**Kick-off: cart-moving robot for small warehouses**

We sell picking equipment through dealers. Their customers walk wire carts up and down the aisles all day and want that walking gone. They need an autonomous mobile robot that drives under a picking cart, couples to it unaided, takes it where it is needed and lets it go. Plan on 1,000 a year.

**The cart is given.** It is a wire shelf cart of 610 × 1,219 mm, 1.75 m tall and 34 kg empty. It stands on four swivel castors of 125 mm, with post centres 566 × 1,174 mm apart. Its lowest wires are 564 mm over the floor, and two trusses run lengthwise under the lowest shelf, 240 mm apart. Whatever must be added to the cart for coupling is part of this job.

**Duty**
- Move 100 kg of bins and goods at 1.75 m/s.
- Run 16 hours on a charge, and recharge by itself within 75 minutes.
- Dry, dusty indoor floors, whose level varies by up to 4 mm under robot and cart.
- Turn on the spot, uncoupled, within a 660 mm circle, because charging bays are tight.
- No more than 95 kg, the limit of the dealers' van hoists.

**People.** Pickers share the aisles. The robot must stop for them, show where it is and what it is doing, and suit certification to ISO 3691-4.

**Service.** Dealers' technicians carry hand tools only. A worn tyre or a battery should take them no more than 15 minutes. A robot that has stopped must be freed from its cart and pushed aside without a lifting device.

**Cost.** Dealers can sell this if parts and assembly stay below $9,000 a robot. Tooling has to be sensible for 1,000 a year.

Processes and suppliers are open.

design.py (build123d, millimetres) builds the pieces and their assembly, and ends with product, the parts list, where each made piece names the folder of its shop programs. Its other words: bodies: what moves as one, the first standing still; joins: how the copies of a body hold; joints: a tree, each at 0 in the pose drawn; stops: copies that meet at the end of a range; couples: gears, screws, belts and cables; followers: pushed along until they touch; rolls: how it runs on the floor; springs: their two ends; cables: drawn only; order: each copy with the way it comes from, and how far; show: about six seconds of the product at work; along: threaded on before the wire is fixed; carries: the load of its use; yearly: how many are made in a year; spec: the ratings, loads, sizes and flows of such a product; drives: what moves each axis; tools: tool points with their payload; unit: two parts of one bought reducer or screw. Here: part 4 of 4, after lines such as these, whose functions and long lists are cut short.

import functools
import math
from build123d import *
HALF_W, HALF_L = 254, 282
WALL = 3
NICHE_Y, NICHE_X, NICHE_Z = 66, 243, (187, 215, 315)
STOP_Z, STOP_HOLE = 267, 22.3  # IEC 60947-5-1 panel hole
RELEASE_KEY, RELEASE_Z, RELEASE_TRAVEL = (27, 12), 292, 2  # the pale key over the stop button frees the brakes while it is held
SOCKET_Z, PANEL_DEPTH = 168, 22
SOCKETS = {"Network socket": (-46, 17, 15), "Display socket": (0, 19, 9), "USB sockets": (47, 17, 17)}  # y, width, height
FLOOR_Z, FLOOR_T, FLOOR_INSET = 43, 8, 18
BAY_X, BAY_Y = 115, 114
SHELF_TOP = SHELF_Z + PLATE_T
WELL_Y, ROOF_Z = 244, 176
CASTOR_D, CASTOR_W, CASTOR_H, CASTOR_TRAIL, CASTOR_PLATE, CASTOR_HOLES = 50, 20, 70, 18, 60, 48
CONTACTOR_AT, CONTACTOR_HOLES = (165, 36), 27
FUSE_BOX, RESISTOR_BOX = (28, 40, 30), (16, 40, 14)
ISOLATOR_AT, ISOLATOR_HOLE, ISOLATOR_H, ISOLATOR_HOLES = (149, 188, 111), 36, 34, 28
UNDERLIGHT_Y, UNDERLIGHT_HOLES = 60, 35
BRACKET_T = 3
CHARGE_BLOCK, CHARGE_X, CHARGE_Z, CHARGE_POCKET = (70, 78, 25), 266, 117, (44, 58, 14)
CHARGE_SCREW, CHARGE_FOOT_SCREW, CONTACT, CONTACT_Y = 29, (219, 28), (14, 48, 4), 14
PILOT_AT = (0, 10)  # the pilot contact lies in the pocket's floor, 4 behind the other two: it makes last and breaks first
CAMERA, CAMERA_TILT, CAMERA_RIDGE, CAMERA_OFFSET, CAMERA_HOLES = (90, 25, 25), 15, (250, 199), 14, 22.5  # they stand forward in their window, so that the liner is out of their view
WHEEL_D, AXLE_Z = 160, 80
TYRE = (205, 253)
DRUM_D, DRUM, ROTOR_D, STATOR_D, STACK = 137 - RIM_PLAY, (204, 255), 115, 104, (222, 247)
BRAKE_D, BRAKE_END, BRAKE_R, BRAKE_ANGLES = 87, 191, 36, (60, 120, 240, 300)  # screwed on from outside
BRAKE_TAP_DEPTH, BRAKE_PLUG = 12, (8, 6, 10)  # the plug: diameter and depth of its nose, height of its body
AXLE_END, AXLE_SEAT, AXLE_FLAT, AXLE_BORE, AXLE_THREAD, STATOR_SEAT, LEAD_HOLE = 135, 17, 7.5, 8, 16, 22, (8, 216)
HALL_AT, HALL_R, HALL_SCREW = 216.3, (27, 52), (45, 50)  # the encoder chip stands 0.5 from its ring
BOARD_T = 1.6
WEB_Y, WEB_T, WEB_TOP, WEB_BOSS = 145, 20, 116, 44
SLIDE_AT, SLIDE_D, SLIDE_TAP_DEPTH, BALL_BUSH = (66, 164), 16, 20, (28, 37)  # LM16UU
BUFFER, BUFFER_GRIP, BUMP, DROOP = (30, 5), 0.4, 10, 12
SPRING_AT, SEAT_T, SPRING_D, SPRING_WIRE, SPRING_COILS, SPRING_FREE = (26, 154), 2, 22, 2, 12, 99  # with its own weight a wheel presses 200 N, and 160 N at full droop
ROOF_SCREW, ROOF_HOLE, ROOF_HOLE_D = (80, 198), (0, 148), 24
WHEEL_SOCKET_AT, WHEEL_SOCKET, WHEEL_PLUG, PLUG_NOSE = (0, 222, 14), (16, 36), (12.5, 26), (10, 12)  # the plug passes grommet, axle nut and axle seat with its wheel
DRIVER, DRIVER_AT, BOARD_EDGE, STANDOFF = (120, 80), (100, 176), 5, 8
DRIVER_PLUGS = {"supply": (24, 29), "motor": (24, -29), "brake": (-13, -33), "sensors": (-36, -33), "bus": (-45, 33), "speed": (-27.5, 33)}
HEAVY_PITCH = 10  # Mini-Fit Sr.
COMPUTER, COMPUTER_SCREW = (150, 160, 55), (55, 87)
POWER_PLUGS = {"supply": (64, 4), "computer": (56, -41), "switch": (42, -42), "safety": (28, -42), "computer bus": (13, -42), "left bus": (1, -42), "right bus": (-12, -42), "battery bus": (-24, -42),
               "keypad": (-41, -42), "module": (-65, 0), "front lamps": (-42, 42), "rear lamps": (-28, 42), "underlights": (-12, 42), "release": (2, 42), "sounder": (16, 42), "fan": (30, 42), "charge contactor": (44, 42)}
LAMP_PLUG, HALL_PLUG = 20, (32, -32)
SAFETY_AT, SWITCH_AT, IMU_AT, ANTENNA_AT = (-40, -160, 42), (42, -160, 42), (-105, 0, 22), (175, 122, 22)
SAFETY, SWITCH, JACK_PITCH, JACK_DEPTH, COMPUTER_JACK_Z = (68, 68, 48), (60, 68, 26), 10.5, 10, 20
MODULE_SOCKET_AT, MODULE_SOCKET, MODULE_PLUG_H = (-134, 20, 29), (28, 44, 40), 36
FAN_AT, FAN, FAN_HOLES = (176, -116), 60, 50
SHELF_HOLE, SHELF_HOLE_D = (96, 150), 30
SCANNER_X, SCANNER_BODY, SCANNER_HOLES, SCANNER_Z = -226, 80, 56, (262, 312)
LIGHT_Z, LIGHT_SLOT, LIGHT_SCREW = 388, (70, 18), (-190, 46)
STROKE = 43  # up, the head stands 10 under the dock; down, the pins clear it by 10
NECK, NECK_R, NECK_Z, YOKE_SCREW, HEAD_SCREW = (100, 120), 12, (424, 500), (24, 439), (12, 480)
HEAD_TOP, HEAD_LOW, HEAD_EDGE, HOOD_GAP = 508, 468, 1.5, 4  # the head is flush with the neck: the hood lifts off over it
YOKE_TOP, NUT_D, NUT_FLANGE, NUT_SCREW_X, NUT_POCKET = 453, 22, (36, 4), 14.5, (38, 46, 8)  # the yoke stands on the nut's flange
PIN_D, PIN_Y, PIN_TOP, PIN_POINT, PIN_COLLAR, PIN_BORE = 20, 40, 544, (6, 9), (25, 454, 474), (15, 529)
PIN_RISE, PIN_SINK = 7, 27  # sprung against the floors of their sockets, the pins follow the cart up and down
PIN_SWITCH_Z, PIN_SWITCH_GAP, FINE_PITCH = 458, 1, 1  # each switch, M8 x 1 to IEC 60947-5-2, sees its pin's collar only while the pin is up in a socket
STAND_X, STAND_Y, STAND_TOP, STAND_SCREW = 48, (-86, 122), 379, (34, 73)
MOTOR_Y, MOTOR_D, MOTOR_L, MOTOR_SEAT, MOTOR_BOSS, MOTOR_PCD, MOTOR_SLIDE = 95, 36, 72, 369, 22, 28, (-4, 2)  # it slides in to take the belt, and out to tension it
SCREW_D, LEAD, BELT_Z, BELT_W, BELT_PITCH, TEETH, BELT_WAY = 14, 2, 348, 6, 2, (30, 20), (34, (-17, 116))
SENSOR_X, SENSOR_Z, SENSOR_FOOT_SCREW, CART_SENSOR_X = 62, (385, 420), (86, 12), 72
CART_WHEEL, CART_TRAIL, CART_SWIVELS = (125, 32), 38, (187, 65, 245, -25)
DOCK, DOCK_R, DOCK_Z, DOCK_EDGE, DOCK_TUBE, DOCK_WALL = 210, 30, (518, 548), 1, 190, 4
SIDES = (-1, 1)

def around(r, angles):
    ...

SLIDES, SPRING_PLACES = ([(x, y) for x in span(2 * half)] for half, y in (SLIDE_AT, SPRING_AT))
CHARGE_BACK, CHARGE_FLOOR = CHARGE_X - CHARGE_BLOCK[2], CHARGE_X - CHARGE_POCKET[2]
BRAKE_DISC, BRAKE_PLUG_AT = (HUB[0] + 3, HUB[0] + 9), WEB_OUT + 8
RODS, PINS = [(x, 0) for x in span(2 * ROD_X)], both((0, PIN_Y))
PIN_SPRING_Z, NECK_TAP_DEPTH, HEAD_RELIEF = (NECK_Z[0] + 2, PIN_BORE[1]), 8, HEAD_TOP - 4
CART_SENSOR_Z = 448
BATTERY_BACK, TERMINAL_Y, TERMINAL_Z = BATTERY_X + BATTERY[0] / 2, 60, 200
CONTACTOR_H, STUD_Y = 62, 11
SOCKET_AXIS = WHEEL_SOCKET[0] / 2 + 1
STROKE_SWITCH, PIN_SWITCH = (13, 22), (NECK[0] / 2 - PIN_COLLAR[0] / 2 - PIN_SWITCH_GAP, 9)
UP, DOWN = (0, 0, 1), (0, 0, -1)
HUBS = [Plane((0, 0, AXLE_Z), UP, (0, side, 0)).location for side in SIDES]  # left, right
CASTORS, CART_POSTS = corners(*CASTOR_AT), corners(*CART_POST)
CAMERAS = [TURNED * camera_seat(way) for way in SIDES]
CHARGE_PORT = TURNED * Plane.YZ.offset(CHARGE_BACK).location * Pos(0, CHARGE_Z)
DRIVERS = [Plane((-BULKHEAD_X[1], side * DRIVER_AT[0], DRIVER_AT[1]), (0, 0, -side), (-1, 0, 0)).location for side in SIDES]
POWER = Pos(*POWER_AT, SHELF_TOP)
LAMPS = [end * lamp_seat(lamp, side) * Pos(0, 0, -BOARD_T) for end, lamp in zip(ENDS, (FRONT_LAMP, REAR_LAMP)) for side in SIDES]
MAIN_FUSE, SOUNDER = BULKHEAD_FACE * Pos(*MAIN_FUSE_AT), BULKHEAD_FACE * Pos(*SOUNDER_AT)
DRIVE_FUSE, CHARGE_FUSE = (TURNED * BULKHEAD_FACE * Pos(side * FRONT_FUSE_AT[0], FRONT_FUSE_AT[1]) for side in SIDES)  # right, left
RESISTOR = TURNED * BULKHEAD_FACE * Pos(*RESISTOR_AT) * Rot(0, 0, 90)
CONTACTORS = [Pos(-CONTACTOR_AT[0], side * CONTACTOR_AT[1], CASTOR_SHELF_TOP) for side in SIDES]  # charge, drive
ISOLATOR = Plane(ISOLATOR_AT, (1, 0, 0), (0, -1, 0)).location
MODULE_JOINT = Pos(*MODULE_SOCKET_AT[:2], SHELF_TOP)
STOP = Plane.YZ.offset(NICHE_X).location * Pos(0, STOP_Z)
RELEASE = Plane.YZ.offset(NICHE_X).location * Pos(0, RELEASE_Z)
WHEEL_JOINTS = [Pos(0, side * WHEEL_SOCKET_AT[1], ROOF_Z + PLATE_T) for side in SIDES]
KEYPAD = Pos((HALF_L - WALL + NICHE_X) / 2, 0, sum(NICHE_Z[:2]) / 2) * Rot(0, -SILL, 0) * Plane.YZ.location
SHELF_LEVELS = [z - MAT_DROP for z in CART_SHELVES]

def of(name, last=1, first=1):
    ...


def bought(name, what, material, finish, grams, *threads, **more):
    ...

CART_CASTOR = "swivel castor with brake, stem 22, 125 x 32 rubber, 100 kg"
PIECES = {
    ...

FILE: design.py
    **bought("Dark marker", "infrared-absorbing tape 95 mm", "PET", "black plastic", 3), **bought("Bright marker", "retroreflective tape 95 mm", "PET", "#c9cbcc plastic", 3),
    **bought("Cart castor stem", CART_CASTOR, "zinc steel", "zinc steel", 220), **bought("Cart castor fork", CART_CASTOR, "zinc steel", "zinc steel", 380),
    **bought("Cart castor wheel", CART_CASTOR, "rubber on polypropylene", "#6f7274 plastic", 300),
    **bought("Clear bin", "stacking bin 18 x 16.5 x 11 in", "PP", "#e9e6ec plastic", 1700, prop=True), **bought("Red bin", "stacking bin 18 x 11 x 10 in", "PP", "#cf1118 plastic", 1150, prop=True),
    **bought("Blue bin", "stacking bin 18 x 8.25 x 9 in", "PP", "#0a35c4 plastic", 850, prop=True), **bought("Cart sign", "clip-on sign holder 11 x 8.5 in", "PET", "#cfe02c plastic", 150),
}

HANDS = ("left", "right")
PAYLOAD = 100


def share(k, *pieces):
    """The copies of the left (0) or right (1) side: each piece is a name, or a name and its number a side."""
    counted = [(piece, 1) if isinstance(piece, str) else piece for piece in pieces]
    return [copy for name, count in counted for copy in of(name, (k + 1) * count, k * count + 1)]


def step(copies, way=UP, travel=120, **more):
    return {"put": [copies] if isinstance(copies, str) else copies, "from": list(way), "travel": travel, **more}


def first(*copies):
    return {"put": list(copies)}


def group(name, *steps):
    return {"group": name, "steps": list(steps)}


FRONT, REAR, LEFT, RIGHT = (-1, 0, 0), (1, 0, 0), (0, -1, 0), (0, 1, 0)
CART_AWAY = 620  # with the pins down, the cart rolls off sideways
LIFTED = ["Yoke-1", "Lead nut-1", "Neck-1", "Head-1", "Key grommet-1", *of("Lead nut screw", 2), *of("Rod bush", 4), *of("Neck screw", 8), *of("Pin bush", 2), *of("Pin spring", 2), *of("Pin switch", 2)]
BINS = [*of("Clear bin", 2), *of("Red bin", 5), *of("Blue bin", 10)]
BIN_SEATS = ["Cart shelf-1"] * 2 + ["Clamp plate-1"] + ["Cart shelf-2"] * 4 + ["Cart shelf-3"] * 5 + ["Cart shelf-4"] * 5
BODIES = {
    "chassis": [], "head": LIFTED, "lead screw": ["Lead screw-1", "Screw pulley-1", "Pulley set screw-1", "Lift bearing inner ring-1", "Lift bearing nut-1"],
    "lift motor": ["Lift motor shaft-1", "Motor pulley-1", "Pulley set screw-2"], "stop button": ["Emergency stop button-1"], "brake release": ["Brake release key-1"],
    "cart": [*of("Cart shelf", 4), *of("Cart post", 4), *of("Shelf sleeve", 16), *of("Dark marker", 2), *of("Bright marker", 2), *of("Cart castor stem", 4),
             "Socket plate-1", "Dock spacer-1", "Clamp plate-1", *of("Dock screw", 4), *of("Dock washer", 4), *of("Dock nut", 4), *BINS, "Cart sign-1"],
}
JOINTS = [
    {"name": "lift", "type": "slide", "on": "chassis", "moves": "head", "at": [0, 0, YOKE_TOP], "axis": UP, "range": [-STROKE, 0]},
    {"name": "lead screw", "type": "hinge", "on": "chassis", "moves": "lead screw", "at": [0, 0, STAND_TOP], "axis": UP},
    {"name": "lift motor", "type": "hinge", "on": "chassis", "moves": "lift motor", "at": [0, MOTOR_Y, MOTOR_SEAT], "axis": UP},
    {"name": "stop button", "type": "slide", "on": "chassis", "moves": "stop button", "at": [NICHE_X, 0, STOP_Z], "axis": FRONT, "range": [0, 5]},
    {"name": "brake release", "type": "slide", "on": "chassis", "moves": "brake release", "at": [NICHE_X, 0, RELEASE_Z], "axis": FRONT, "range": [0, RELEASE_TRAVEL]},
    # The cart has no guide: with the pins down it stands free on its castors, and it is the robot that drives away
    {"name": "cart", "type": "slide", "on": "chassis", "moves": "cart", "at": [0, 0, DOCK_Z[0]], "axis": LEFT, "range": [-CART_AWAY, CART_AWAY], "after": {"lift": -STROKE}, "comes_out": True},
]
BULKHEADS = ["Front bulkhead-1", "Rear bulkhead-1"]
# Bought bushes, seals and clinch nuts bring their own oversize, and the bearings' inner rings are a push fit: all are drawn size on size
JOINS = [
    *(["Floor plate-1", copy, "weld"] for copy in (*of("Side wall", 2), *of("Battery rail", 2), *BULKHEADS, *of("Shelf foot", 2), "Isolator plate-1")),  # MIG fillets, stitched
    *([wall, plate, "weld"] for wall in of("Side wall", 2) for plate in BULKHEADS), ["Rear bulkhead-1", "Isolator plate-1", "weld"],
    *([*pair, "weld"] for plates in (BULKHEADS, of("Shelf foot", 2)) for pair in zip(plates, of("Castor shelf", 2))),
    *([BULKHEADS[k // 2], copy, "weld"] for k, copy in enumerate(of("Weld nut", 4))),
    *([sheet, copy, "press"] for sheet, copies in (("Deck-1", of("Deck nut", 4)), ("Module frame-1", of("Frame nut", 5)), ("Camera bracket-1", of("Camera bracket nut", 2)),
                                                   ("Panel bracket-1", of("Panel bracket nut", 2))) for copy in copies),
    *([*pair, "solder"] for pair in zip(of("Charge contact", 2), of("Contact screw", 2))),
    *(["Module frame-1", copy, "glue"] for copy in of("Hood pad", 5)),
    *(["Hood-1", copy, "weld"] for copy in of("Hood side", 2)),  # TIG, dressed flush
    *([skirt, copy, "glue"] for skirt, copies in (("Front skirt-1", ["Front band-1", "Front left lens-1", "Front right lens-1", *of("Lamp board", 2)]),  # acrylic foam tape
                                                  ("Rear skirt-1", ["Rear band-1", "Rear left lens-1", "Rear right lens-1", "Status keypad-1", *of("Lamp board", 4, 3)])) for copy in copies),
    *([*pair, "glue"] for pair in zip(of("Side skirt", 2), of("Side band", 2))),
    *(["Rear skirt-1", f"{name}-1", "snap"] for name in (*SOCKETS, "Brake release body")), ["Module socket-1", "Module plug-1", "snap"],
    *([f"{hand} upper cover-1", f"{hand} {band}-1", "glue"] for hand in ("Left", "Right") for band in ("reflective band", "front reflective band")),
    *(["Lift stand-1", copy, "press"] for copy in (*of("Guide rod", 2), "Lift bearing outer ring-1")), ["Lead screw-1", "Lift bearing inner ring-1", "press"],
    *(["Yoke-1", copy, "press"] for copy in of("Rod bush", 4)), *(["Head-1", copy, "press"] for copy in of("Pin bush", 2)),
    *([post, f"Shelf sleeve-{4 * level + k + 1}", "snap"] for level in range(4) for k, post in enumerate(of("Cart post", 4))),
    *([f"Cart shelf-{k // 4 + 1}", sleeve, "press"] for k, sleeve in enumerate(of("Shelf sleeve", 16))),  # a taper that the shelf's weight wedges tight
    *([*pair, "press"] for pair in zip(of("Cart post", 4), of("Cart castor stem", 4))),  # held by a friction ring on the stem
    *([*pair, "glue"] for pair in zip(of("Cart post", 4), ("Bright marker-1", "Dark marker-1", "Bright marker-2", "Dark marker-2"))),
    *([*pair, "rests"] for pair in zip(BINS, BIN_SEATS)), ["Cart sign-1", "Cart shelf-4", "clamp"],
]
STOPS, SPRINGS, FOLLOWERS, WHEEL_STEPS, TYRE_STEPS = [], [], [], [], []

for k, (hand, side) in enumerate(zip(HANDS, SIDES)):
    n, out, back = k + 1, (0, side, 0), (0, -side, 0)
    one = lambda name: f"{name}-{n}"
    lower, upper = (lambda name, level=level: share(k + level, (name, 2)) for level in (0, 2))
    BODIES[f"{hand} carrier"] = [*share(k, "Wheel carrier", ("Spring seat", 2), ("Seat screw", 2), "Axle", "Axle nut", "Axle washer", "Axle spacer", "Lead sleeve", "Stator key", "Axle set screw", "Stator", "Stator windings", "Hall board",
                                        ("Hall board screw", 2), "Drum bearing inner ring", "Cap bearing inner ring", "Wave spring", "Brake body", "Brake plug", ("Brake screw", 4)), *lower("Ball bush"), *upper("Ball bush")]
    BODIES[f"{hand} wheel"] = share(k, "Drum", "Rotor", "Encoder ring", ("Drum keeper washer", 3), ("Drum keeper screw", 3), "Wheel rim", ("Wheel screw", 6), "Tyre", "Wheel cap", ("Cap screw", 3),
                                    "Drum bearing outer ring", "Cap bearing outer ring", "Shaft seal", "Brake disc")
    BODIES[f"{hand} pin"] = [one("Docking pin")]
    JOINTS += [
        {"name": f"{hand} suspension", "type": "slide", "on": "chassis", "moves": f"{hand} carrier", "at": [0, side * SLIDE_AT[1], AXLE_Z], "axis": UP, "range": [-DROOP, BUMP]},
        {"name": f"{hand} wheel", "type": "hinge", "on": f"{hand} carrier", "moves": f"{hand} wheel", "at": [0, side * sum(TYRE) / 2, AXLE_Z], "axis": [0, -1, 0]},
        {"name": f"{hand} pin", "type": "slide", "on": "head", "moves": f"{hand} pin", "at": [0, side * PIN_Y, HEAD_TOP], "axis": DOWN, "range": [-PIN_RISE, PIN_SINK]},
    ]
    STOPS += [
        *({"joint": f"{hand} suspension", "at": end, "between": [one("Wheel carrier"), level("Buffer")[0]]} for end, level in ((-DROOP, lower), (BUMP, upper))),
        {"joint": f"{hand} pin", "at": -PIN_RISE, "between": [one("Docking pin"), "Head-1"]}, {"joint": f"{hand} pin", "at": PIN_SINK, "between": [one("Docking pin"), "Yoke-1"]},
    ]
    FOLLOWERS += [{"joint": f"{hand} pin", "between": [one("Docking pin"), "Socket plate-1"], "toward": -1}]
    SPRINGS += [
        *({"copy": copy, "from": [f"{hand} carrier", [side * x, side * y, WEB_TOP + SEAT_T]], "to": ["chassis", [side * x, side * y, ROOF_Z - SEAT_T]]} for copy, (x, y) in zip(lower("Suspension spring"), SPRING_PLACES)),
        {"copy": one("Pin spring"), "from": ["head", [0, side * PIN_Y, PIN_SPRING_Z[0]]], "to": [f"{hand} pin", [0, side * PIN_Y, PIN_SPRING_Z[1]]]},
    ]
    JOINS += [
        *([one("Axle"), one(name), "press"] for name in ("Stator", "Drum bearing inner ring", "Axle spacer")),
        [one("Wheel socket"), one("Wheel plug"), "press"], [one("Brake body"), one("Brake plug"), "press"],  # their sealing noses grip
        *([one("Drum"), one(name), "press"] for name in ("Drum bearing outer ring", "Shaft seal")), [one("Wheel cap"), one("Cap bearing outer ring"), "press"],
        *([one("Drum"), one(name), "glue"] for name in ("Rotor", "Encoder ring")), [one("Wheel rim"), one("Tyre"), "glue"], [one("Axle"), one("Lead sleeve"), "glue"],  # the sleeve is potted with silicone round the leads
        *([one("Wheel carrier"), bush, "glue"] for bush in (*lower("Ball bush"), *upper("Ball bush"))),  # retaining compound
        *([*pair, "press"] for level in (lower, upper) for pair in zip(lower("Slide rod"), level("Buffer"))),
    ]
    WHEEL_STEPS += [
        group(f"{hand} stator", first(one("Axle")), step(one("Stator key")), step(one("Lead sleeve"), back), step([one("Stator"), one("Stator windings")], out), step(one("Hall board"), back), step(share(k, ("Hall board screw", 2)), back),
              step(one("Wave spring"), out)),
        group(f"{hand} cap", first(one("Wheel cap")), step([one("Cap bearing inner ring"), one("Cap bearing outer ring")], back)),
        group(f"{hand} carrier", first(one("Wheel carrier")), step(lower("Ball bush"), DOWN), step(upper("Ball bush")), step(lower("Spring seat")), step(lower("Seat screw")),
              step([one("Brake body"), one("Brake disc")], out), step(share(k, ("Brake screw", 4)), out), step(one("Brake plug"))),
        group(f"{hand} tyre", first(one("Wheel rim")), step(one("Tyre"), back)),
        group(f"{hand} drive", first(one("Drum")), step([one("Drum bearing inner ring"), one("Drum bearing outer ring")], out), step(share(k, ("Drum keeper washer", 3)), out), step(share(k, ("Drum keeper screw", 3)), out),
              step(one("Encoder ring"), out), step(one("Rotor"), out), step(f"@{hand} stator", out, 160), step(f"@{hand} cap", out), step(share(k, ("Cap screw", 3)), out), step(one("Axle spacer"), back), step(one("Shaft seal"), back),
              step(one("Axle washer"), back), step(f"@{hand} carrier", back), step(one("Axle nut"), back), step(one("Axle set screw"), DOWN)),
        group(f"{hand} spring bracket", first(one("Spring bracket")), step(one("Well grommet")), step(one("Wheel socket")), step(share(k, ("Wheel socket screw", 2))), step(upper("Spring seat"), DOWN), step(upper("Seat screw"), DOWN)),
        step(lower("Slide rod"), UP, 220), step(lower("Slide rod screw"), DOWN), step(lower("Buffer"), UP, 220), step(f"@{hand} drive", UP, 250), step(upper("Buffer")),
        step(lower("Suspension spring"), UP, 150), step(f"@{hand} spring bracket", UP, 120), step(upper("Slide rod screw")), step(share(k, ("Bracket screw", 2)), out), step(one("Wheel plug"), REAR, 20),
    ]
    TYRE_STEPS += [step(f"@{hand} tyre", out), step(share(k, ("Wheel screw", 6)), out)]

for k in range(4):
    for name, piece, carrier, (x, y), turn, d, trail in (("castor", "Castor", "chassis", CASTORS[k], 0, CASTOR_D, CASTOR_TRAIL), ("cart castor", "Cart castor", "cart", CART_POSTS[k], CART_SWIVELS[k], CART_WHEEL[0], CART_TRAIL)):
        fork, wheel, (u, v) = f"{name} {k + 1} swivel", f"{name} {k + 1} wheel", around(1, [turn])[0]
        BODIES.update({fork: [f"{piece} fork-{k + 1}"], wheel: [f"{piece} wheel-{k + 1}"]})
        JOINTS += [{"name": fork, "type": "hinge", "on": carrier, "moves": fork, "at": [x, y, d + 10], "axis": UP},
                   {"name": wheel, "type": "hinge", "on": fork, "moves": wheel, "at": [x + trail * u, y + trail * v, d / 2], "axis": [v, -u, 0]}]

ORDER = [
    first("Floor plate-1"), step([*of("Side wall", 2), *of("Battery rail", 2)], UP, 250), step("Front bulkhead-1", FRONT, 200), step("Rear bulkhead-1", REAR, 200),
    step(of("Shelf foot", 2)), step("Isolator plate-1", UP, 30), step("Castor shelf-1", FRONT, 200), step("Castor shelf-2", REAR, 200),
    step(of("Weld nut", 4), DOWN, 20), {"put": of("Side edge guard", 4), "in_place": "wound"},  # the strips are pushed on round the edges
    *(step([f"Castor {part}-{k}" for part in ("plate", "fork", "wheel")], DOWN) for k in range(1, 5)), step(of("Castor screw", 16), DOWN),
    step(of("Underlight", 2), DOWN), step(of("Underlight screw", 4), DOWN),
    *WHEEL_STEPS,
    step("Isolator-1", LEFT, 60), step(of("Isolator screw", 2), LEFT, 60), step(["Main fuse-1", "Sounder-1"], REAR), step(of("Bulkhead screw", 4), REAR),
    step(of("Contactor", 2), FRONT), step(of("Contactor screw", 4), UP, 200), step(["Drive fuses-1", "Charge fuse-1", "Precharge resistor-1"], FRONT), step(of("Bulkhead screw", 10, 5), FRONT),
    step(of("Standoff", 8), FRONT), step(of("Motor driver", 2), FRONT), step(of("Board screw", 8), FRONT),
    *(group(f"contact {k}", first(f"Charge contact-{k}"), step(f"Contact screw-{k}", FRONT)) for k in (1, 2)),
    group("charge port", first("Charge block-1"), step("@contact 1", FRONT), step("@contact 2", FRONT), step(of("Contact nut", 2), REAR), step(of("Contact nut", 4, 3), REAR),
          step("Pilot contact-1", FRONT), step("Pilot nut-1", REAR), step("Pilot nut-2", REAR), step("Charge bracket-1", REAR), step(of("Charge block screw", 2), REAR)),
    step("@charge port", UP, 200), step(of("Charge bracket screw", 2), UP, 200),
    group("cameras", first("Camera bracket-1"), step(of("Camera bracket nut", 2), DOWN, 15), *(step(f"Depth camera-{k + 1}", tuple(Plane(seat).z_dir)) for k, seat in enumerate(CAMERAS)),
          *(step(share(k, ("Camera screw", 2)), tuple(-Plane(seat).z_dir), 15) for k, seat in enumerate(CAMERAS))),
    group("electronics", first("Electronics shelf-1"), step(of("Shelf grommet", 4)), step("@cameras", DOWN), step(of("Camera bracket screw", 2)),
          step(["Computer-1", "Safety controller-1", "Network switch-1", "Inertial sensor-1", "Antenna-1", "Module socket-1", "Fan-1"]), step([*of("Unit screw", 14), *of("Fan screw", 2)]),
          step(of("Standoff", 12, 9)), step("Power board-1"), step(of("Board screw", 12, 9))),
    step("@electronics", UP, 150), step(of("Deck post", 4)),
    step("Side skirt-1", LEFT), step("Side band-1", LEFT), step("Side skirt-2", RIGHT), step("Side band-2", RIGHT),
    group("front cover", first("Front skirt-1"), step("Front band-1", FRONT, 200), step(["Front left lens-1", "Front right lens-1"], FRONT), step(of("Lamp board", 2), REAR, 200)),
    group("rear cover", first("Rear skirt-1"), step("Rear band-1", REAR, 200), step(["Rear left lens-1", "Rear right lens-1"], REAR), step(of("Lamp board", 4, 3), FRONT, 200),
          step(["Brake release body-1", "Brake release key-1"], REAR), step(["Emergency stop body-1", "Emergency stop button-1"], REAR), step("Emergency stop nut-1", FRONT),
          step([f"{name}-1" for name in SOCKETS], REAR), step("Status keypad-1", REAR)),
    step("@front cover", FRONT, 250), step([*of("Skirt screw", 2), *of("Skirt screw", 8, 5)], DOWN), step(of("Ledge screw", 4)), *TYRE_STEPS,
    *(group(f"{hand.lower()} upper cover", first(f"{hand} upper cover-1"), step([f"{hand} reflective band-1", f"{hand} front reflective band-1"], way)) for hand, way in (("Left", LEFT), ("Right", RIGHT))),
    group("panel bracket", first("Panel bracket-1"), step(of("Panel bracket nut", 2), FRONT, 20)),
    group("deck", first("Deck-1"), step(of("Deck nut", 4), DOWN), step(of("Deck plug", 10)), step("@panel bracket", DOWN), step(of("Panel bracket screw", 2), DOWN), step("Front rim-1", DOWN), step("Rear rim-1", DOWN), step("@left upper cover", DOWN), step("@right upper cover", DOWN),
          step(of("Rim washer", 10), DOWN), step([*of("Rim screw", 4), *of("Cover screw", 6)], DOWN), step("Laser scanner-1", DOWN), step(of("Scanner screw", 4))),
    step("@deck", UP, 150),
    group("yoke", first("Yoke-1"), step(of("Rod bush", 2)), step(of("Rod bush", 4, 3), DOWN), step(["Lead screw-1", "Lead nut-1"], DOWN, 150), step(of("Lead nut screw", 2), DOWN)),
    group("lift", first("Lift stand-1"), step(of("Guide rod", 2)), step(["Lift bearing inner ring-1", "Lift bearing outer ring-1"]), step(of("Keeper washer", 2)), step(of("Bearing keeper", 2)), step("@yoke", UP, 150),
          step(of("Rod washer", 2)), step(of("Rod screw", 2)),
          step(["Lift motor-1", "Lift motor shaft-1"]), step(of("Lift motor screw", 4), DOWN), step(["Screw pulley-1", "Motor pulley-1"], DOWN), step("Lift bearing nut-1", DOWN),
          step("Pulley set screw-1", LEFT), step("Pulley set screw-2", RIGHT), {"put": ["Belt-1"], "in_place": "wound"},  # an endless belt, laid on with the motor slid in, and tensioned by it
          step("Neck-1"), step(of("Neck screw", 2), LEFT, 12), step(of("Neck screw", 6, 5), RIGHT, 12), step(of("Pin switch", 2), FRONT, 60)),
    group("sensors", first("Sensor bracket-1"), step([*of("Stroke switch", 2), "Cart sensor-1"], REAR), step(of("Cart sensor screw", 2), REAR), step(of("Stroke switch nut", 2), FRONT)),
    group("frame", first("Module frame-1"), step(of("Frame nut", 2), RIGHT, 20), step(of("Frame nut", 4, 3), LEFT, 20), step("Frame nut-5", FRONT, 20),
          step(of("Hood pad", 2), LEFT, 20), step(of("Hood pad", 4, 3), RIGHT, 20), step("Hood pad-5", REAR, 20)),
    step("@frame"), step(of("Frame screw", 4)), step("@lift", UP, 150), step(of("Module bolt", 4), UP, 150),
    step(["@sensors"], REAR, 100), step("Floor light-1"), step(of("Module screw", 4)), step(of("Deck screw", 4)), step("Module plug-1"),
    step(of("Pin spring", 2)), step(of("Docking pin", 2)), group("head", first("Head-1"), step(of("Pin bush", 2)), step("Key grommet-1")), step("@head"),
    step(of("Neck screw", 4, 3), LEFT), step(of("Neck screw", 8, 7), RIGHT),
    group("hood", first("Hood-1"), step("Hood side-1", LEFT), step("Hood side-2", RIGHT)), step("@hood", UP, 200),
    step("Service cover-1", LEFT), step("Service cover-2", RIGHT), step(["Hood screw-1", "Service cover screw-1"], LEFT), step(["Hood screw-2", "Service cover screw-2"], RIGHT), step("Hood screw-3", REAR),
    step("Battery-1", REAR, 450), step(of("Battery screw", 4), REAR), step("@rear cover", REAR, 250), step(of("Niche screw", 2), REAR), step(of("Skirt screw", 4, 3), DOWN),
    *(group(f"post {k}", first(f"Cart post-{k}"), step(f"Shelf sleeve-{k}", DOWN, 500)) for k in range(1, 5)),
    group("cart", first("Cart shelf-1"), step("Dock spacer-1", DOWN), step("Socket plate-1", DOWN), step("Clamp plate-1"), step(of("Dock screw", 4)), step(of("Dock washer", 4), DOWN), step(of("Dock nut", 4), DOWN),
          *(step(f"@post {k}", DOWN, 1200) for k in range(1, 5)), step([*of("Dark marker", 2), *of("Bright marker", 2)], DOWN, 250),
          *(step([f"Cart castor {part}-{k}" for part in ("stem", "fork", "wheel")], DOWN) for k in range(1, 5)),
          *(move for level in range(1, 4) for move in (step(of("Shelf sleeve", 4 * level + 4, 4 * level + 1), UP, 800), step(f"Cart shelf-{level + 1}", UP, 800))),
          step(BINS, LEFT, 600), step("Cart sign-1")),
    step("@cart", UP, 600),  # in use the robot drives under the cart and raises its pins
]


def cable(d, colour, *corners):
    """A cable through corners, each rounded to over three diameters; a body's name says what carries the corners after it."""
    body, way = "chassis", []
    for item in corners:
        body, way = (item, way) if isinstance(item, str) else (body, [*way, (body, Vector(item))])
    runs = [(b[1] - a[1]).normalized() for a, b in zip(way, way[1:])]
    through = [(*way[0], runs[0])]
    for (body, corner), before, after in zip(way[1:], runs, runs[1:]):
        lead = 3.2 * d * math.tan(math.radians(before.get_angle(after)) / 2)
        through += [(body, corner - before * lead, before), (body, corner + after * lead, after)]
    through.append((*way[-1], runs[-1]))
    return {"d": d, "finish": f"{colour} rubber", "through": [[body, [round(v, 2) for v in point], [round(v, 3) for v in heading]] for body, point, heading in through]}


def spot(frame, x, y, z):
    return tuple((frame * Pos(x, y, z)).position)


def lane(k):
    """Heights at which the harness crosses under the deck."""
    return 314 + 4.5 * k


PLUG_SEAT = STANDOFF + BOARD_T + 1


def from_power(plug, k):
    return spot(POWER, *POWER_PLUGS[plug], PLUG_SEAT), spot(POWER, *POWER_PLUGS[plug], lane(k) - SHELF_TOP)


def to_driver(hand, plug, out, pin=0):
    x, y = DRIVER_PLUGS[plug]
    return [spot(DRIVERS[hand], x + pin * HEAVY_PITCH, y, z) for z in (out, PLUG_SEAT)]


def to_jack(at, size, socket, k):
    x, y = at[0], at[1] + socket * JACK_PITCH
    return (x, y, lane(k)), (x, y, SHELF_TOP + size[2] - JACK_DEPTH)


def to_computer(end, y, k=None):
    x, z = COMPUTER[0] / 2, SHELF_TOP + COMPUTER_JACK_Z
    return [*([] if k is None else [(end * (x + 18), y, lane(k))]), (end * (x + 18), y, z), (end * (x - JACK_DEPTH), y, z)]


def down(end, side, seat, k, low):
    """Through one of the four holes in the shelf, at one of six seats round its middle."""
    u, v = around(8.5, [60 * seat])[0]
    return [(end * SHELF_HOLE[0] + u, side * SHELF_HOLE[1] + v, z) for z in (lane(k), low)]


def through_way(end, side, y, z):
    """Out of the channel over a wheel well, through a bulkhead."""
    return [(end * x, side * y, z) for x in (BAY_X - 8, BAY_X + 24)]


def from_module(seat, high):
    """Up from the module's plug, at one of eight seats."""
    x, y = MODULE_SOCKET_AT[0] + 7 * (seat % 2 - 0.5), MODULE_SOCKET_AT[1] + 8 * (seat // 2 - 1.5)
    return [(x, y, z) for z in (SHELF_TOP + MODULE_SOCKET[2] + MODULE_PLUG_H, high)]


def to_lamp(k, end):
    return [spot(LAMPS[k], 0, end * LAMP_PLUG, z) for z in (-28, -1)]


def through_roof(side, u, v, high):
    return [(ROOF_HOLE[0] + u, side * (ROOF_HOLE[1] + v), z) for z in (ROOF_Z - 14, high)]

def wheel_leads(k):
    """Phases and sensor cable leave through the hollow axle, and rise in a slack bow through the well's roof to the wheel's plug; the brake's lead has its plug on the brake."""
    hub, carrier, side, bore, joint = HUBS[k], f"{HANDS[k]} carrier", SIDES[k], LEAD_HOLE[1], WHEEL_JOINTS[k]
    mouth, tail = WHEEL_SOCKET[1] / 2, WHEEL_SOCKET[1] / 2 + WHEEL_PLUG[1]

    def onward(n, plug):
        z = 194 + 2.6 * n
        return [(-60, side * 172, z), (-BAY_X + 20, side * 172, z), (plug[0][0], side * 172, z), *plug]

    leads = []
    for n, (pin, colour, (u, v)) in enumerate(((-1, "yellow", (-1.5, -1.1)), (0, "green", (0.7, -1.1)), (1, "blue", (-1.5, 1.1)), (None, "grey", (0.7, 1.1)))):
        start = [(*around(HALL_PLUG[0] - 3, [-HALL_PLUG[1]])[0], HALL_AT + 1.5), (21, 4, HALL_AT + 1.5)] if pin is None else [(36.5, v + 5 * pin, STACK[0] - 2), (25, v, STACK[0] - 2)]
        within = [spot(hub, *p) for p in (*start, (14, v, bore - u), (u, v, bore - u), (u, v, AXLE_END - 8 + u))]
        x, y, _ = within[-1]
        plug = to_driver(k, "sensors", 36) if pin is None else to_driver(k, "motor", 46 + 3 * pin, pin)
        pole = lambda along: spot(joint, along, side * (u + 0.4), SOCKET_AXIS + v)
        leads += [cable(2.2, colour, carrier, *within, (x, y, 102), "chassis", (x - 28, y + side * 2, 132), *through_roof(side, x, u - 2, 193 + v), (tail + 18 + u, side * 188, pole(0)[2]), pole(tail + 18 + u), pole(tail)),
                  cable(2.2, colour, pole(-mouth), pole(-mouth - 18), *onward(n, plug))]
    back = spot(hub, BRAKE_D / 2 + BRAKE_PLUG[2] / 2, 0, BRAKE_PLUG_AT - BRAKE_PLUG[0] / 2 - 3)
    bow = [(0, side * 138, back[2]), "chassis", (16, side * 134, 142)]
    return [*leads, cable(3, "black", carrier, back, *bow, *through_roof(side, 0, 4, 204.4), *onward(4, to_driver(k, "brake", 54)))]


def drive_supply(k):
    plus, minus = to_driver(k, "supply", 50, -0.5), to_driver(k, "supply", 50, 0.5)
    return [cable(4.5, colour, *reversed(out_of(DRIVE_FUSE, u, v, 50)), *plug) for colour, u, v, plug in (("red", -SIDES[k] * 8, 0, plus), ("black", -SIDES[k] * 8, -SIDES[k] * 10, minus))]


def out_of(box, u, v, out):
    """The way into a stud on the face of a fuse holder."""
    return [spot(box, u, v, z) for z in (out, FUSE_BOX[2])]


def stud(k, side, up):
    """The way down onto a stud of the charge (0) or drive (1) contactor."""
    return [spot(CONTACTORS[k], 0, side * STUD_Y, CONTACTOR_H + z) for z in (up, 0)]


MINUS, PLUS = ([(BATTERY_BACK + x, side * TERMINAL_Y, TERMINAL_Z) for x in (10, 42)] for side in SIDES)
ISOLATOR_AUX = [[spot(ISOLATOR, side * 12, y, 14) for y in (20, 60)] for side in SIDES]
ISOLATOR_STUDS = [[spot(ISOLATOR, 0, side * STUD_Y, ISOLATOR_H + z) for z in (0, 22)] for side in SIDES]
CONTACT_TIPS = [[(-CHARGE_BACK + x, side * CONTACT_Y, CHARGE_Z) for x in (15, 38)] for side in SIDES]
SCANNER_BACK, SOCKET_BACK, FUSE_END, COIL = SCANNER_X + SCANNER_BODY / 2, HALF_L - WALL - PANEL_DEPTH, FUSE_BOX[1] / 2, (-21, 0, 24)

# Rails
#   Battery, 25.6 V: plus -> isolator -> 100 A fuse -> drive contactor's inlet; minus -> return bar; 16 mm2.
#   Drive rail, 25.6 V, 2 x 9 A, 2 x 25 A peak: drive contactor -> a 20 A fuse for each motor driver; 6 mm2, phases 1.5 mm2 in PTFE, through each wheel's plug.
#   The 47 ohm resistor across the contactor keeps the drivers' capacitors charged, so that it closes without inrush.
#   Service rail, 25.6 V, 10 A fuse: main fuse holder -> power board, whose switch the power key works. It feeds safety controller and scanner, the drivers' logic, lamps, sounder, fan, lift and its sensors.
#   12 V, 4 A: power board -> computer and network switch. 5 V, 1 A: power board -> keypad and lift encoder. Cameras and inertial sensor: the computer's USB.
#   Charge, 29 V, 70 A, from the dock or a hand charger: contacts -> charge contactor -> 100 A fuse -> drive contactor's inlet; 16 mm2.
#   Pilot, 29 V from the charger's third pin: pilot contact -> 2 A fuse -> isolator's auxiliary contact -> power board, which runs from it when the battery is flat.
#   It alone feeds the charge contactor's coil: the contactor drops before the power contacts part, and can't close while the isolator is open.
#   Brake release, 25.6 V, 3 A fuse, ahead of the power switch and the stop circuit: power board -> release key -> both drivers by their bus cables -> brakes.
#   The key's second contact opens a channel of the stop button. The robot shuts itself down with 5% of the battery left, which holds the brakes open for two hours.
# Drives and inputs
#   Each hub motor: three phases from its driver's bridge; Hall sensors and encoder to its sensor plug; the brake, 0.8 A, from the drive rail through a 2 A fuse, a safety contact and its low-side switch,
#   which chops it to half the voltage (5 W) once it is open.
#   Lift motor, 2 A: the power board's bridge, fed through a safety contact. It and its encoder, the stroke switches, both pin switches, the cart sensor and the floor light share the module's plug.
#   Stop button (two contacts), scanner (two outputs) and each driver's speed signals -> safety controller. Its six outputs cut the drive contactor's coil,
#   each driver's gate supply (safe torque off) and each brake, which loop through the speed cables, and the lift's supply, which loops through its own supply cable with the stop status.
#   CAN, terminated on the two drivers only: computer, power board, both drivers, battery. Ethernet: computer, scanner, rear socket.
# The boards' plugs, ring lugs (between the contacts' nuts), service loops at the skirts and the ties that bundle the harness are not drawn
CABLES = [
    cable(6, "red", *PLUS, (204, 122, 100), *reversed(ISOLATOR_STUDS[0])),
    cable(6, "red", *ISOLATOR_STUDS[1], spot(MAIN_FUSE, 0, -FUSE_END - 26, 20), spot(MAIN_FUSE, 0, -FUSE_END, 20)),
    cable(6, "red", *reversed(out_of(MAIN_FUSE, 0, 0, 54)), (173, 196, 200), (-190, 196, 200), (-194, 70, 172), *stud(1, 1, 22)),
    cable(6, "black", *MINUS, (176, -196, 200), (-198, -196, 200), (-198, -30, 216), *out_of(DRIVE_FUSE, 0, 16, 79)),
    cable(6, "red", *reversed(stud(1, -1, 16)), spot(DRIVE_FUSE, -4, -FUSE_END - 12, 24), spot(DRIVE_FUSE, -4, -FUSE_END, 24)),
    *drive_supply(0), *drive_supply(1), *wheel_leads(0), *wheel_leads(1),
    *(cable(2, "red", spot(RESISTOR, 0, end * 14, RESISTOR_BOX[2]), spot(RESISTOR, 0, end * 14, 26 - 4 * end), *stud(1, end, 12)) for end in SIDES),
    cable(3.5, "red", *from_power("supply", 0), *down(1, 1, 0, 0, 222), *through_way(1, 1, 172, 222), (168, 160, 222), *out_of(MAIN_FUSE, 0, 14, 46)),
    cable(3.5, "black", *from_power("supply", 1), *down(1, -1, 5, 1, 222), *through_way(1, -1, 186, 222), (196, -124, 226), (204, -TERMINAL_Y, TERMINAL_Z), MINUS[0]),
    cable(6, "red", *CONTACT_TIPS[1], (-200, -2, 166), *stud(0, 1, 28)),
    cable(6, "red", *reversed(stud(0, -1, 13)), spot(CHARGE_FUSE, 6, -FUSE_END - 12, 24), spot(CHARGE_FUSE, 6, -FUSE_END, 24)),
    cable(6, "red", *reversed(out_of(CHARGE_FUSE, 0, -16, 58)), (-180, 20, 180), *stud(1, 1, 26)),
    cable(6, "black", *CONTACT_TIPS[0], (-208, -CONTACT_Y, 186), *out_of(DRIVE_FUSE, 0, -16, 72)),
    cable(2, "orange", *(spot(CHARGE_PORT, *PILOT_AT, z) for z in (-9, -22)), (-216, 4, 160), (-164, -7, 176), *out_of(CHARGE_FUSE, -10, -8, 42)),
    cable(2, "orange", *reversed(out_of(CHARGE_FUSE, 0, 17, 41)), (-160, 20, 241), (-160, 204, 241), (-160, 204, 208), (ISOLATOR_AUX[0][0][0], 204, 208), *reversed(ISOLATOR_AUX[0])),
    cable(2, "orange", *from_power("charge contactor", 5), *down(1, 1, 5, 5, 216), (100, 163, 216), (ISOLATOR_AUX[1][0][0], 163, 216), *reversed(ISOLATOR_AUX[1])),
    cable(3, "red", *from_power("release", 5), (186, 8, lane(5)), (186, 8, RELEASE_Z), spot(RELEASE, 8, 0, -PANEL_DEPTH)),
    cable(2, "yellow", spot(RELEASE, -6, 0, -PANEL_DEPTH), spot(RELEASE, -6, 0, -PANEL_DEPTH - 12), spot(STOP, -6, 9.2, -PANEL_DEPTH - 12)),

    cable(4.5, "black", *from_power("computer", 0), *to_computer(1, 30, 0)),
    cable(3.5, "black", *from_power("switch", 1), *to_jack(SWITCH_AT, SWITCH, 2, 1)),
    cable(4.5, "black", *from_power("safety", 2), *to_jack(SAFETY_AT, SAFETY, 2.5, 2)),
    cable(4, "violet", *from_power("computer bus", 3), *to_computer(-1, -10, 3)),
    cable(4, "violet", *from_power("left bus", 4), *down(-1, -1, 1, 4, 220), *through_way(-1, -1, 180, 220), (-181, -176, 220), *to_driver(0, "bus", 62)),
    cable(4, "violet", *from_power("right bus", 2), *down(1, 1, 3, 2, 224), (40, 182, 224), (-181, 182, 224), *to_driver(1, "bus", 62)),
    cable(4, "violet", *from_power("battery bus", 5), (204, 34, lane(5)), (204, 34, 216), (200, 0, 216), (BATTERY_BACK, 0, 216)),

    cable(5, "yellow", (NICHE_X - 44, 0, STOP_Z), (172, 0, STOP_Z), (172, 0, lane(3)), *to_jack(SAFETY_AT, SAFETY, 1.5, 3)),
    cable(5, "yellow", (SCANNER_BACK, -3.2, lane(6)), (-168, -3.2, lane(6)), *to_jack(SAFETY_AT, SAFETY, 0.5, 6)),
    cable(3.5, "yellow", *reversed(to_jack(SAFETY_AT, SAFETY, -0.5, 2)), *down(-1, 1, 1, 2, 214), *through_way(-1, 1, 188, 214), (-160, 186, 100), (-202, 70, 100), (-202, CONTACTOR_AT[1], 100), spot(CONTACTORS[1], *COIL)),
    cable(5, "yellow", *reversed(to_jack(SAFETY_AT, SAFETY, -2.5, 0)), *down(-1, -1, 5, 0, 212), *through_way(-1, -1, 186, 212), (-188, -182, 212), *to_driver(0, "speed", 69)),
    cable(5, "yellow", *reversed(to_jack(SAFETY_AT, SAFETY, -1.5, 5)), *down(1, 1, 2, 5, 222), (40, 202, 222), (-188, 202, 222), (-192, 110, 210), *to_driver(1, "speed", 71)),

    cable(5, "green", (SCANNER_BACK, 3.2, lane(6)), (-162, 3.2, lane(6)), *to_jack(SWITCH_AT, SWITCH, 1, 6)),
    cable(5, "green", *reversed(to_jack(SWITCH_AT, SWITCH, 0, 0)), *to_computer(1, -50, 0)),
    cable(5, "green", *reversed(to_jack(SWITCH_AT, SWITCH, -1, 4)), (180, -120, lane(4)), (226, -46, lane(4)), (226, -46, SOCKET_Z), (SOCKET_BACK, SOCKETS["Network socket"][0], SOCKET_Z)),
    cable(5, "black", *reversed(to_computer(1, -30, 1)), (222, -24, lane(1)), (222, -24, SOCKET_Z), (SOCKET_BACK, SOCKETS["Display socket"][0], SOCKET_Z)),
    cable(5, "black", *reversed(to_computer(1, 10, 1)), (226, 47, lane(1)), (226, 47, SOCKET_Z), (SOCKET_BACK, SOCKETS["USB sockets"][0], SOCKET_Z)),
    cable(3, "black", *reversed(to_computer(1, 50)), (105, ANTENNA_AT[1], 300), (ANTENNA_AT[0] - 13, ANTENNA_AT[1], 300)),
    cable(3, "grey", *reversed(to_computer(-1, -30)), (IMU_AT[0], -20, 286), (IMU_AT[0], 0, 286), (IMU_AT[0], 0, SHELF_TOP + 12)),
    *(cable(4, "black", *reversed(to_computer(-1, 30 + 20 * k, k)), *down(-1, 1, 4 + k, k, 217 + 11 * k), *through_way(-1, 1, 172, 217 + 11 * k), (-204, 130, 217 + 11 * k), spot(seat, -CAMERA[0] / 2 - 26, 0, 12), spot(seat, -CAMERA[0] / 2, 0, 12))
      for k, seat in enumerate(CAMERAS)),

    cable(1, "grey", *from_power("keypad", 6), (214, 22, lane(6)), (214, 22, 201), (232, 0, 201), spot(KEYPAD, 0, 0, 0)),
    cable(3.5, "grey", *from_power("front lamps", 0), *down(-1, 1, 2, 0, 209), *through_way(-1, 1, 180, 209), (-180, 170, 170), *to_lamp(0, -1)),
    cable(3.5, "grey", *reversed(to_lamp(0, 1)), (-204, 70, 234), (-204, -70, 234), (-200, -110, 180), *to_lamp(1, -1)),
    cable(3.5, "grey", *from_power("rear lamps", 3), *down(1, 1, 1, 3, 210), *through_way(1, 1, 180, 210), *to_lamp(3, -1)),
    cable(3.5, "grey", *reversed(to_lamp(3, 1)), (190, 112, 240), (190, -112, 240), (160, -150, 184), *to_lamp(2, -1)),
    cable(3, "blue", *from_power("underlights", 1), *down(1, 1, 4, 1, 204), *reversed(through_roof(1, 4.6, 0, 204)), (30, 132, 136), (30, 132, FLOOR_Z - 4), (20, UNDERLIGHT_Y + 8, FLOOR_Z - 4)),
    cable(3, "blue", (0, UNDERLIGHT_Y - 8, FLOOR_Z - 3), (0, 8 - UNDERLIGHT_Y, FLOOR_Z - 3)),
    cable(3, "grey", *from_power("sounder", 2), *down(1, -1, 3, 2, 208), *through_way(1, -1, 180, 208), (142, -150, 180), spot(SOUNDER, 0, 34, 18), spot(SOUNDER, 0, 20, 18)),
    cable(2.5, "grey", *from_power("fan", 4), (125, -130, lane(4)), (125, -130, SHELF_TOP + 8), (FAN_AT[0] - FAN / 2, -130, SHELF_TOP + 8)),
    cable(3.5, "grey", *from_power("charge contactor", 4), *down(-1, -1, 3, 4, 209), *through_way(-1, -1, 178, 209), (-160, -186, 100), (-202, -70, 100), (-202, -CONTACTOR_AT[1], 100), spot(CONTACTORS[0], *COIL)),

    cable(7, "black", *from_power("module", 0), (-100, 100, 296), spot(MODULE_JOINT, 0, MODULE_SOCKET[1] / 2 + 20, 26), spot(MODULE_JOINT, 0, MODULE_SOCKET[1] / 2, 26)),
    cable(5, "black", *from_module(7, 392), (-60, MOTOR_Y, MOTOR_SEAT + MOTOR_L - 6), (2 - MOTOR_D / 2, MOTOR_Y, MOTOR_SEAT + MOTOR_L - 6)),
    *(cable(3.5, "grey", *from_module(k, 378 + 6 * k), (-70, -102, 378 + 6 * k), (112, -102, z), (112, 0, z), (SENSOR_X + BRACKET_T + STROKE_SWITCH[1], 0, z)) for k, z in enumerate(SENSOR_Z)),
    cable(3.5, "grey", *from_module(2, 392), (-66, -95, 400), (CART_SENSOR_X, -95, CART_SENSOR_Z), (CART_SENSOR_X, -15, CART_SENSOR_Z)),
    *(cable(3, "grey", *from_module(3 + 2 * k, 404), (-118, 1.8 * y, 420), "head", (-80, y, PIN_SWITCH_Z), (-NECK[0] / 2 - PIN_SWITCH[1], y, PIN_SWITCH_Z)) for k, (_, y) in enumerate(PINS)),
    cable(3.5, "blue", *from_module(4, 382), (LIGHT_SCREW[0] + 16, 20, 382)),
]

product = {
    "name": "Zebra warehouse autonomous mobile robot",
    "yearly": 1000,
    "pieces": PIECES,
    "bodies": BODIES,
    "joins": JOINS,
    "joints": JOINTS,
    "stops": STOPS,
    "springs": SPRINGS,
    "followers": FOLLOWERS,
    "couples": [
        {"follows": "lead screw", "drive": "lift", "ratio": -360 / LEAD, "between": ["Lead screw-1", "Lead nut-1"], "unit": True},
        {"follows": "lift motor", "drive": "lead screw", "between": ["Motor pulley-1", "Screw pulley-1"], "belt": "Belt-1"},
    ],
    "drives": [
        *({"joint": f"{hand} wheel", "by": share(k, "Stator", "Rotor"), "rated": 8, "peak": 22, "speed": 1260, "brake": True} for k, hand in enumerate(HANDS)),  # 1.75 m/s
        {"joint": "lift", "by": ["Lift motor-1", "Lift motor shaft-1"], "rated": 300, "peak": 400, "speed": 20},
    ],
    "rolls": {"along": FRONT, "wheels": [*([f"{hand} wheel", f"Tyre-{k + 1}"] for k, hand in enumerate(HANDS)), *([f"{name.lower()} {k} wheel", f"{name} wheel-{k}"] for name in ("Castor", "Cart castor") for k in range(1, 5))]},
    "tools": [{"on": "Cart shelf-2", "at": [0, 0, SHELF_LEVELS[1]], "payload_kg": PAYLOAD}],  # towed: the cart's castors bear it
    "carries": [{"on": of("Cart shelf", 4), "newtons": PAYLOAD * 9.81}],
    "cables": CABLES,
    "order": ORDER,
    "show": [
        {"move": {f"cart castor {k + 1} swivel": 180 - (turn + 180) % 360 for k, turn in enumerate(CART_SWIVELS)}, "light": True, "seconds": 0.4},
        {"move": {"roll": 800}, "seconds": 1.5},
        {"move": {"lift": -STROKE}, "seconds": 0.9},
        {"move": {"cart": -CART_AWAY}, "seconds": 1},
        {"move": {"cart": 0}, "seconds": 1},
        {"move": {"lift": 0}, "seconds": 0.9},
        {"move": {"roll": 1400}, "seconds": 1.2},
    ],
    # Mean power: 73 W standing, and 60 W more (50 to tow, 10 to hold the brakes open) for half of the time; 95% of 1792 Wh lasts 16.5 h.
    "spec": {"grams": 74000 + 34000, "volts": 25.6, "watts": 103, "run_hours": 16},
}
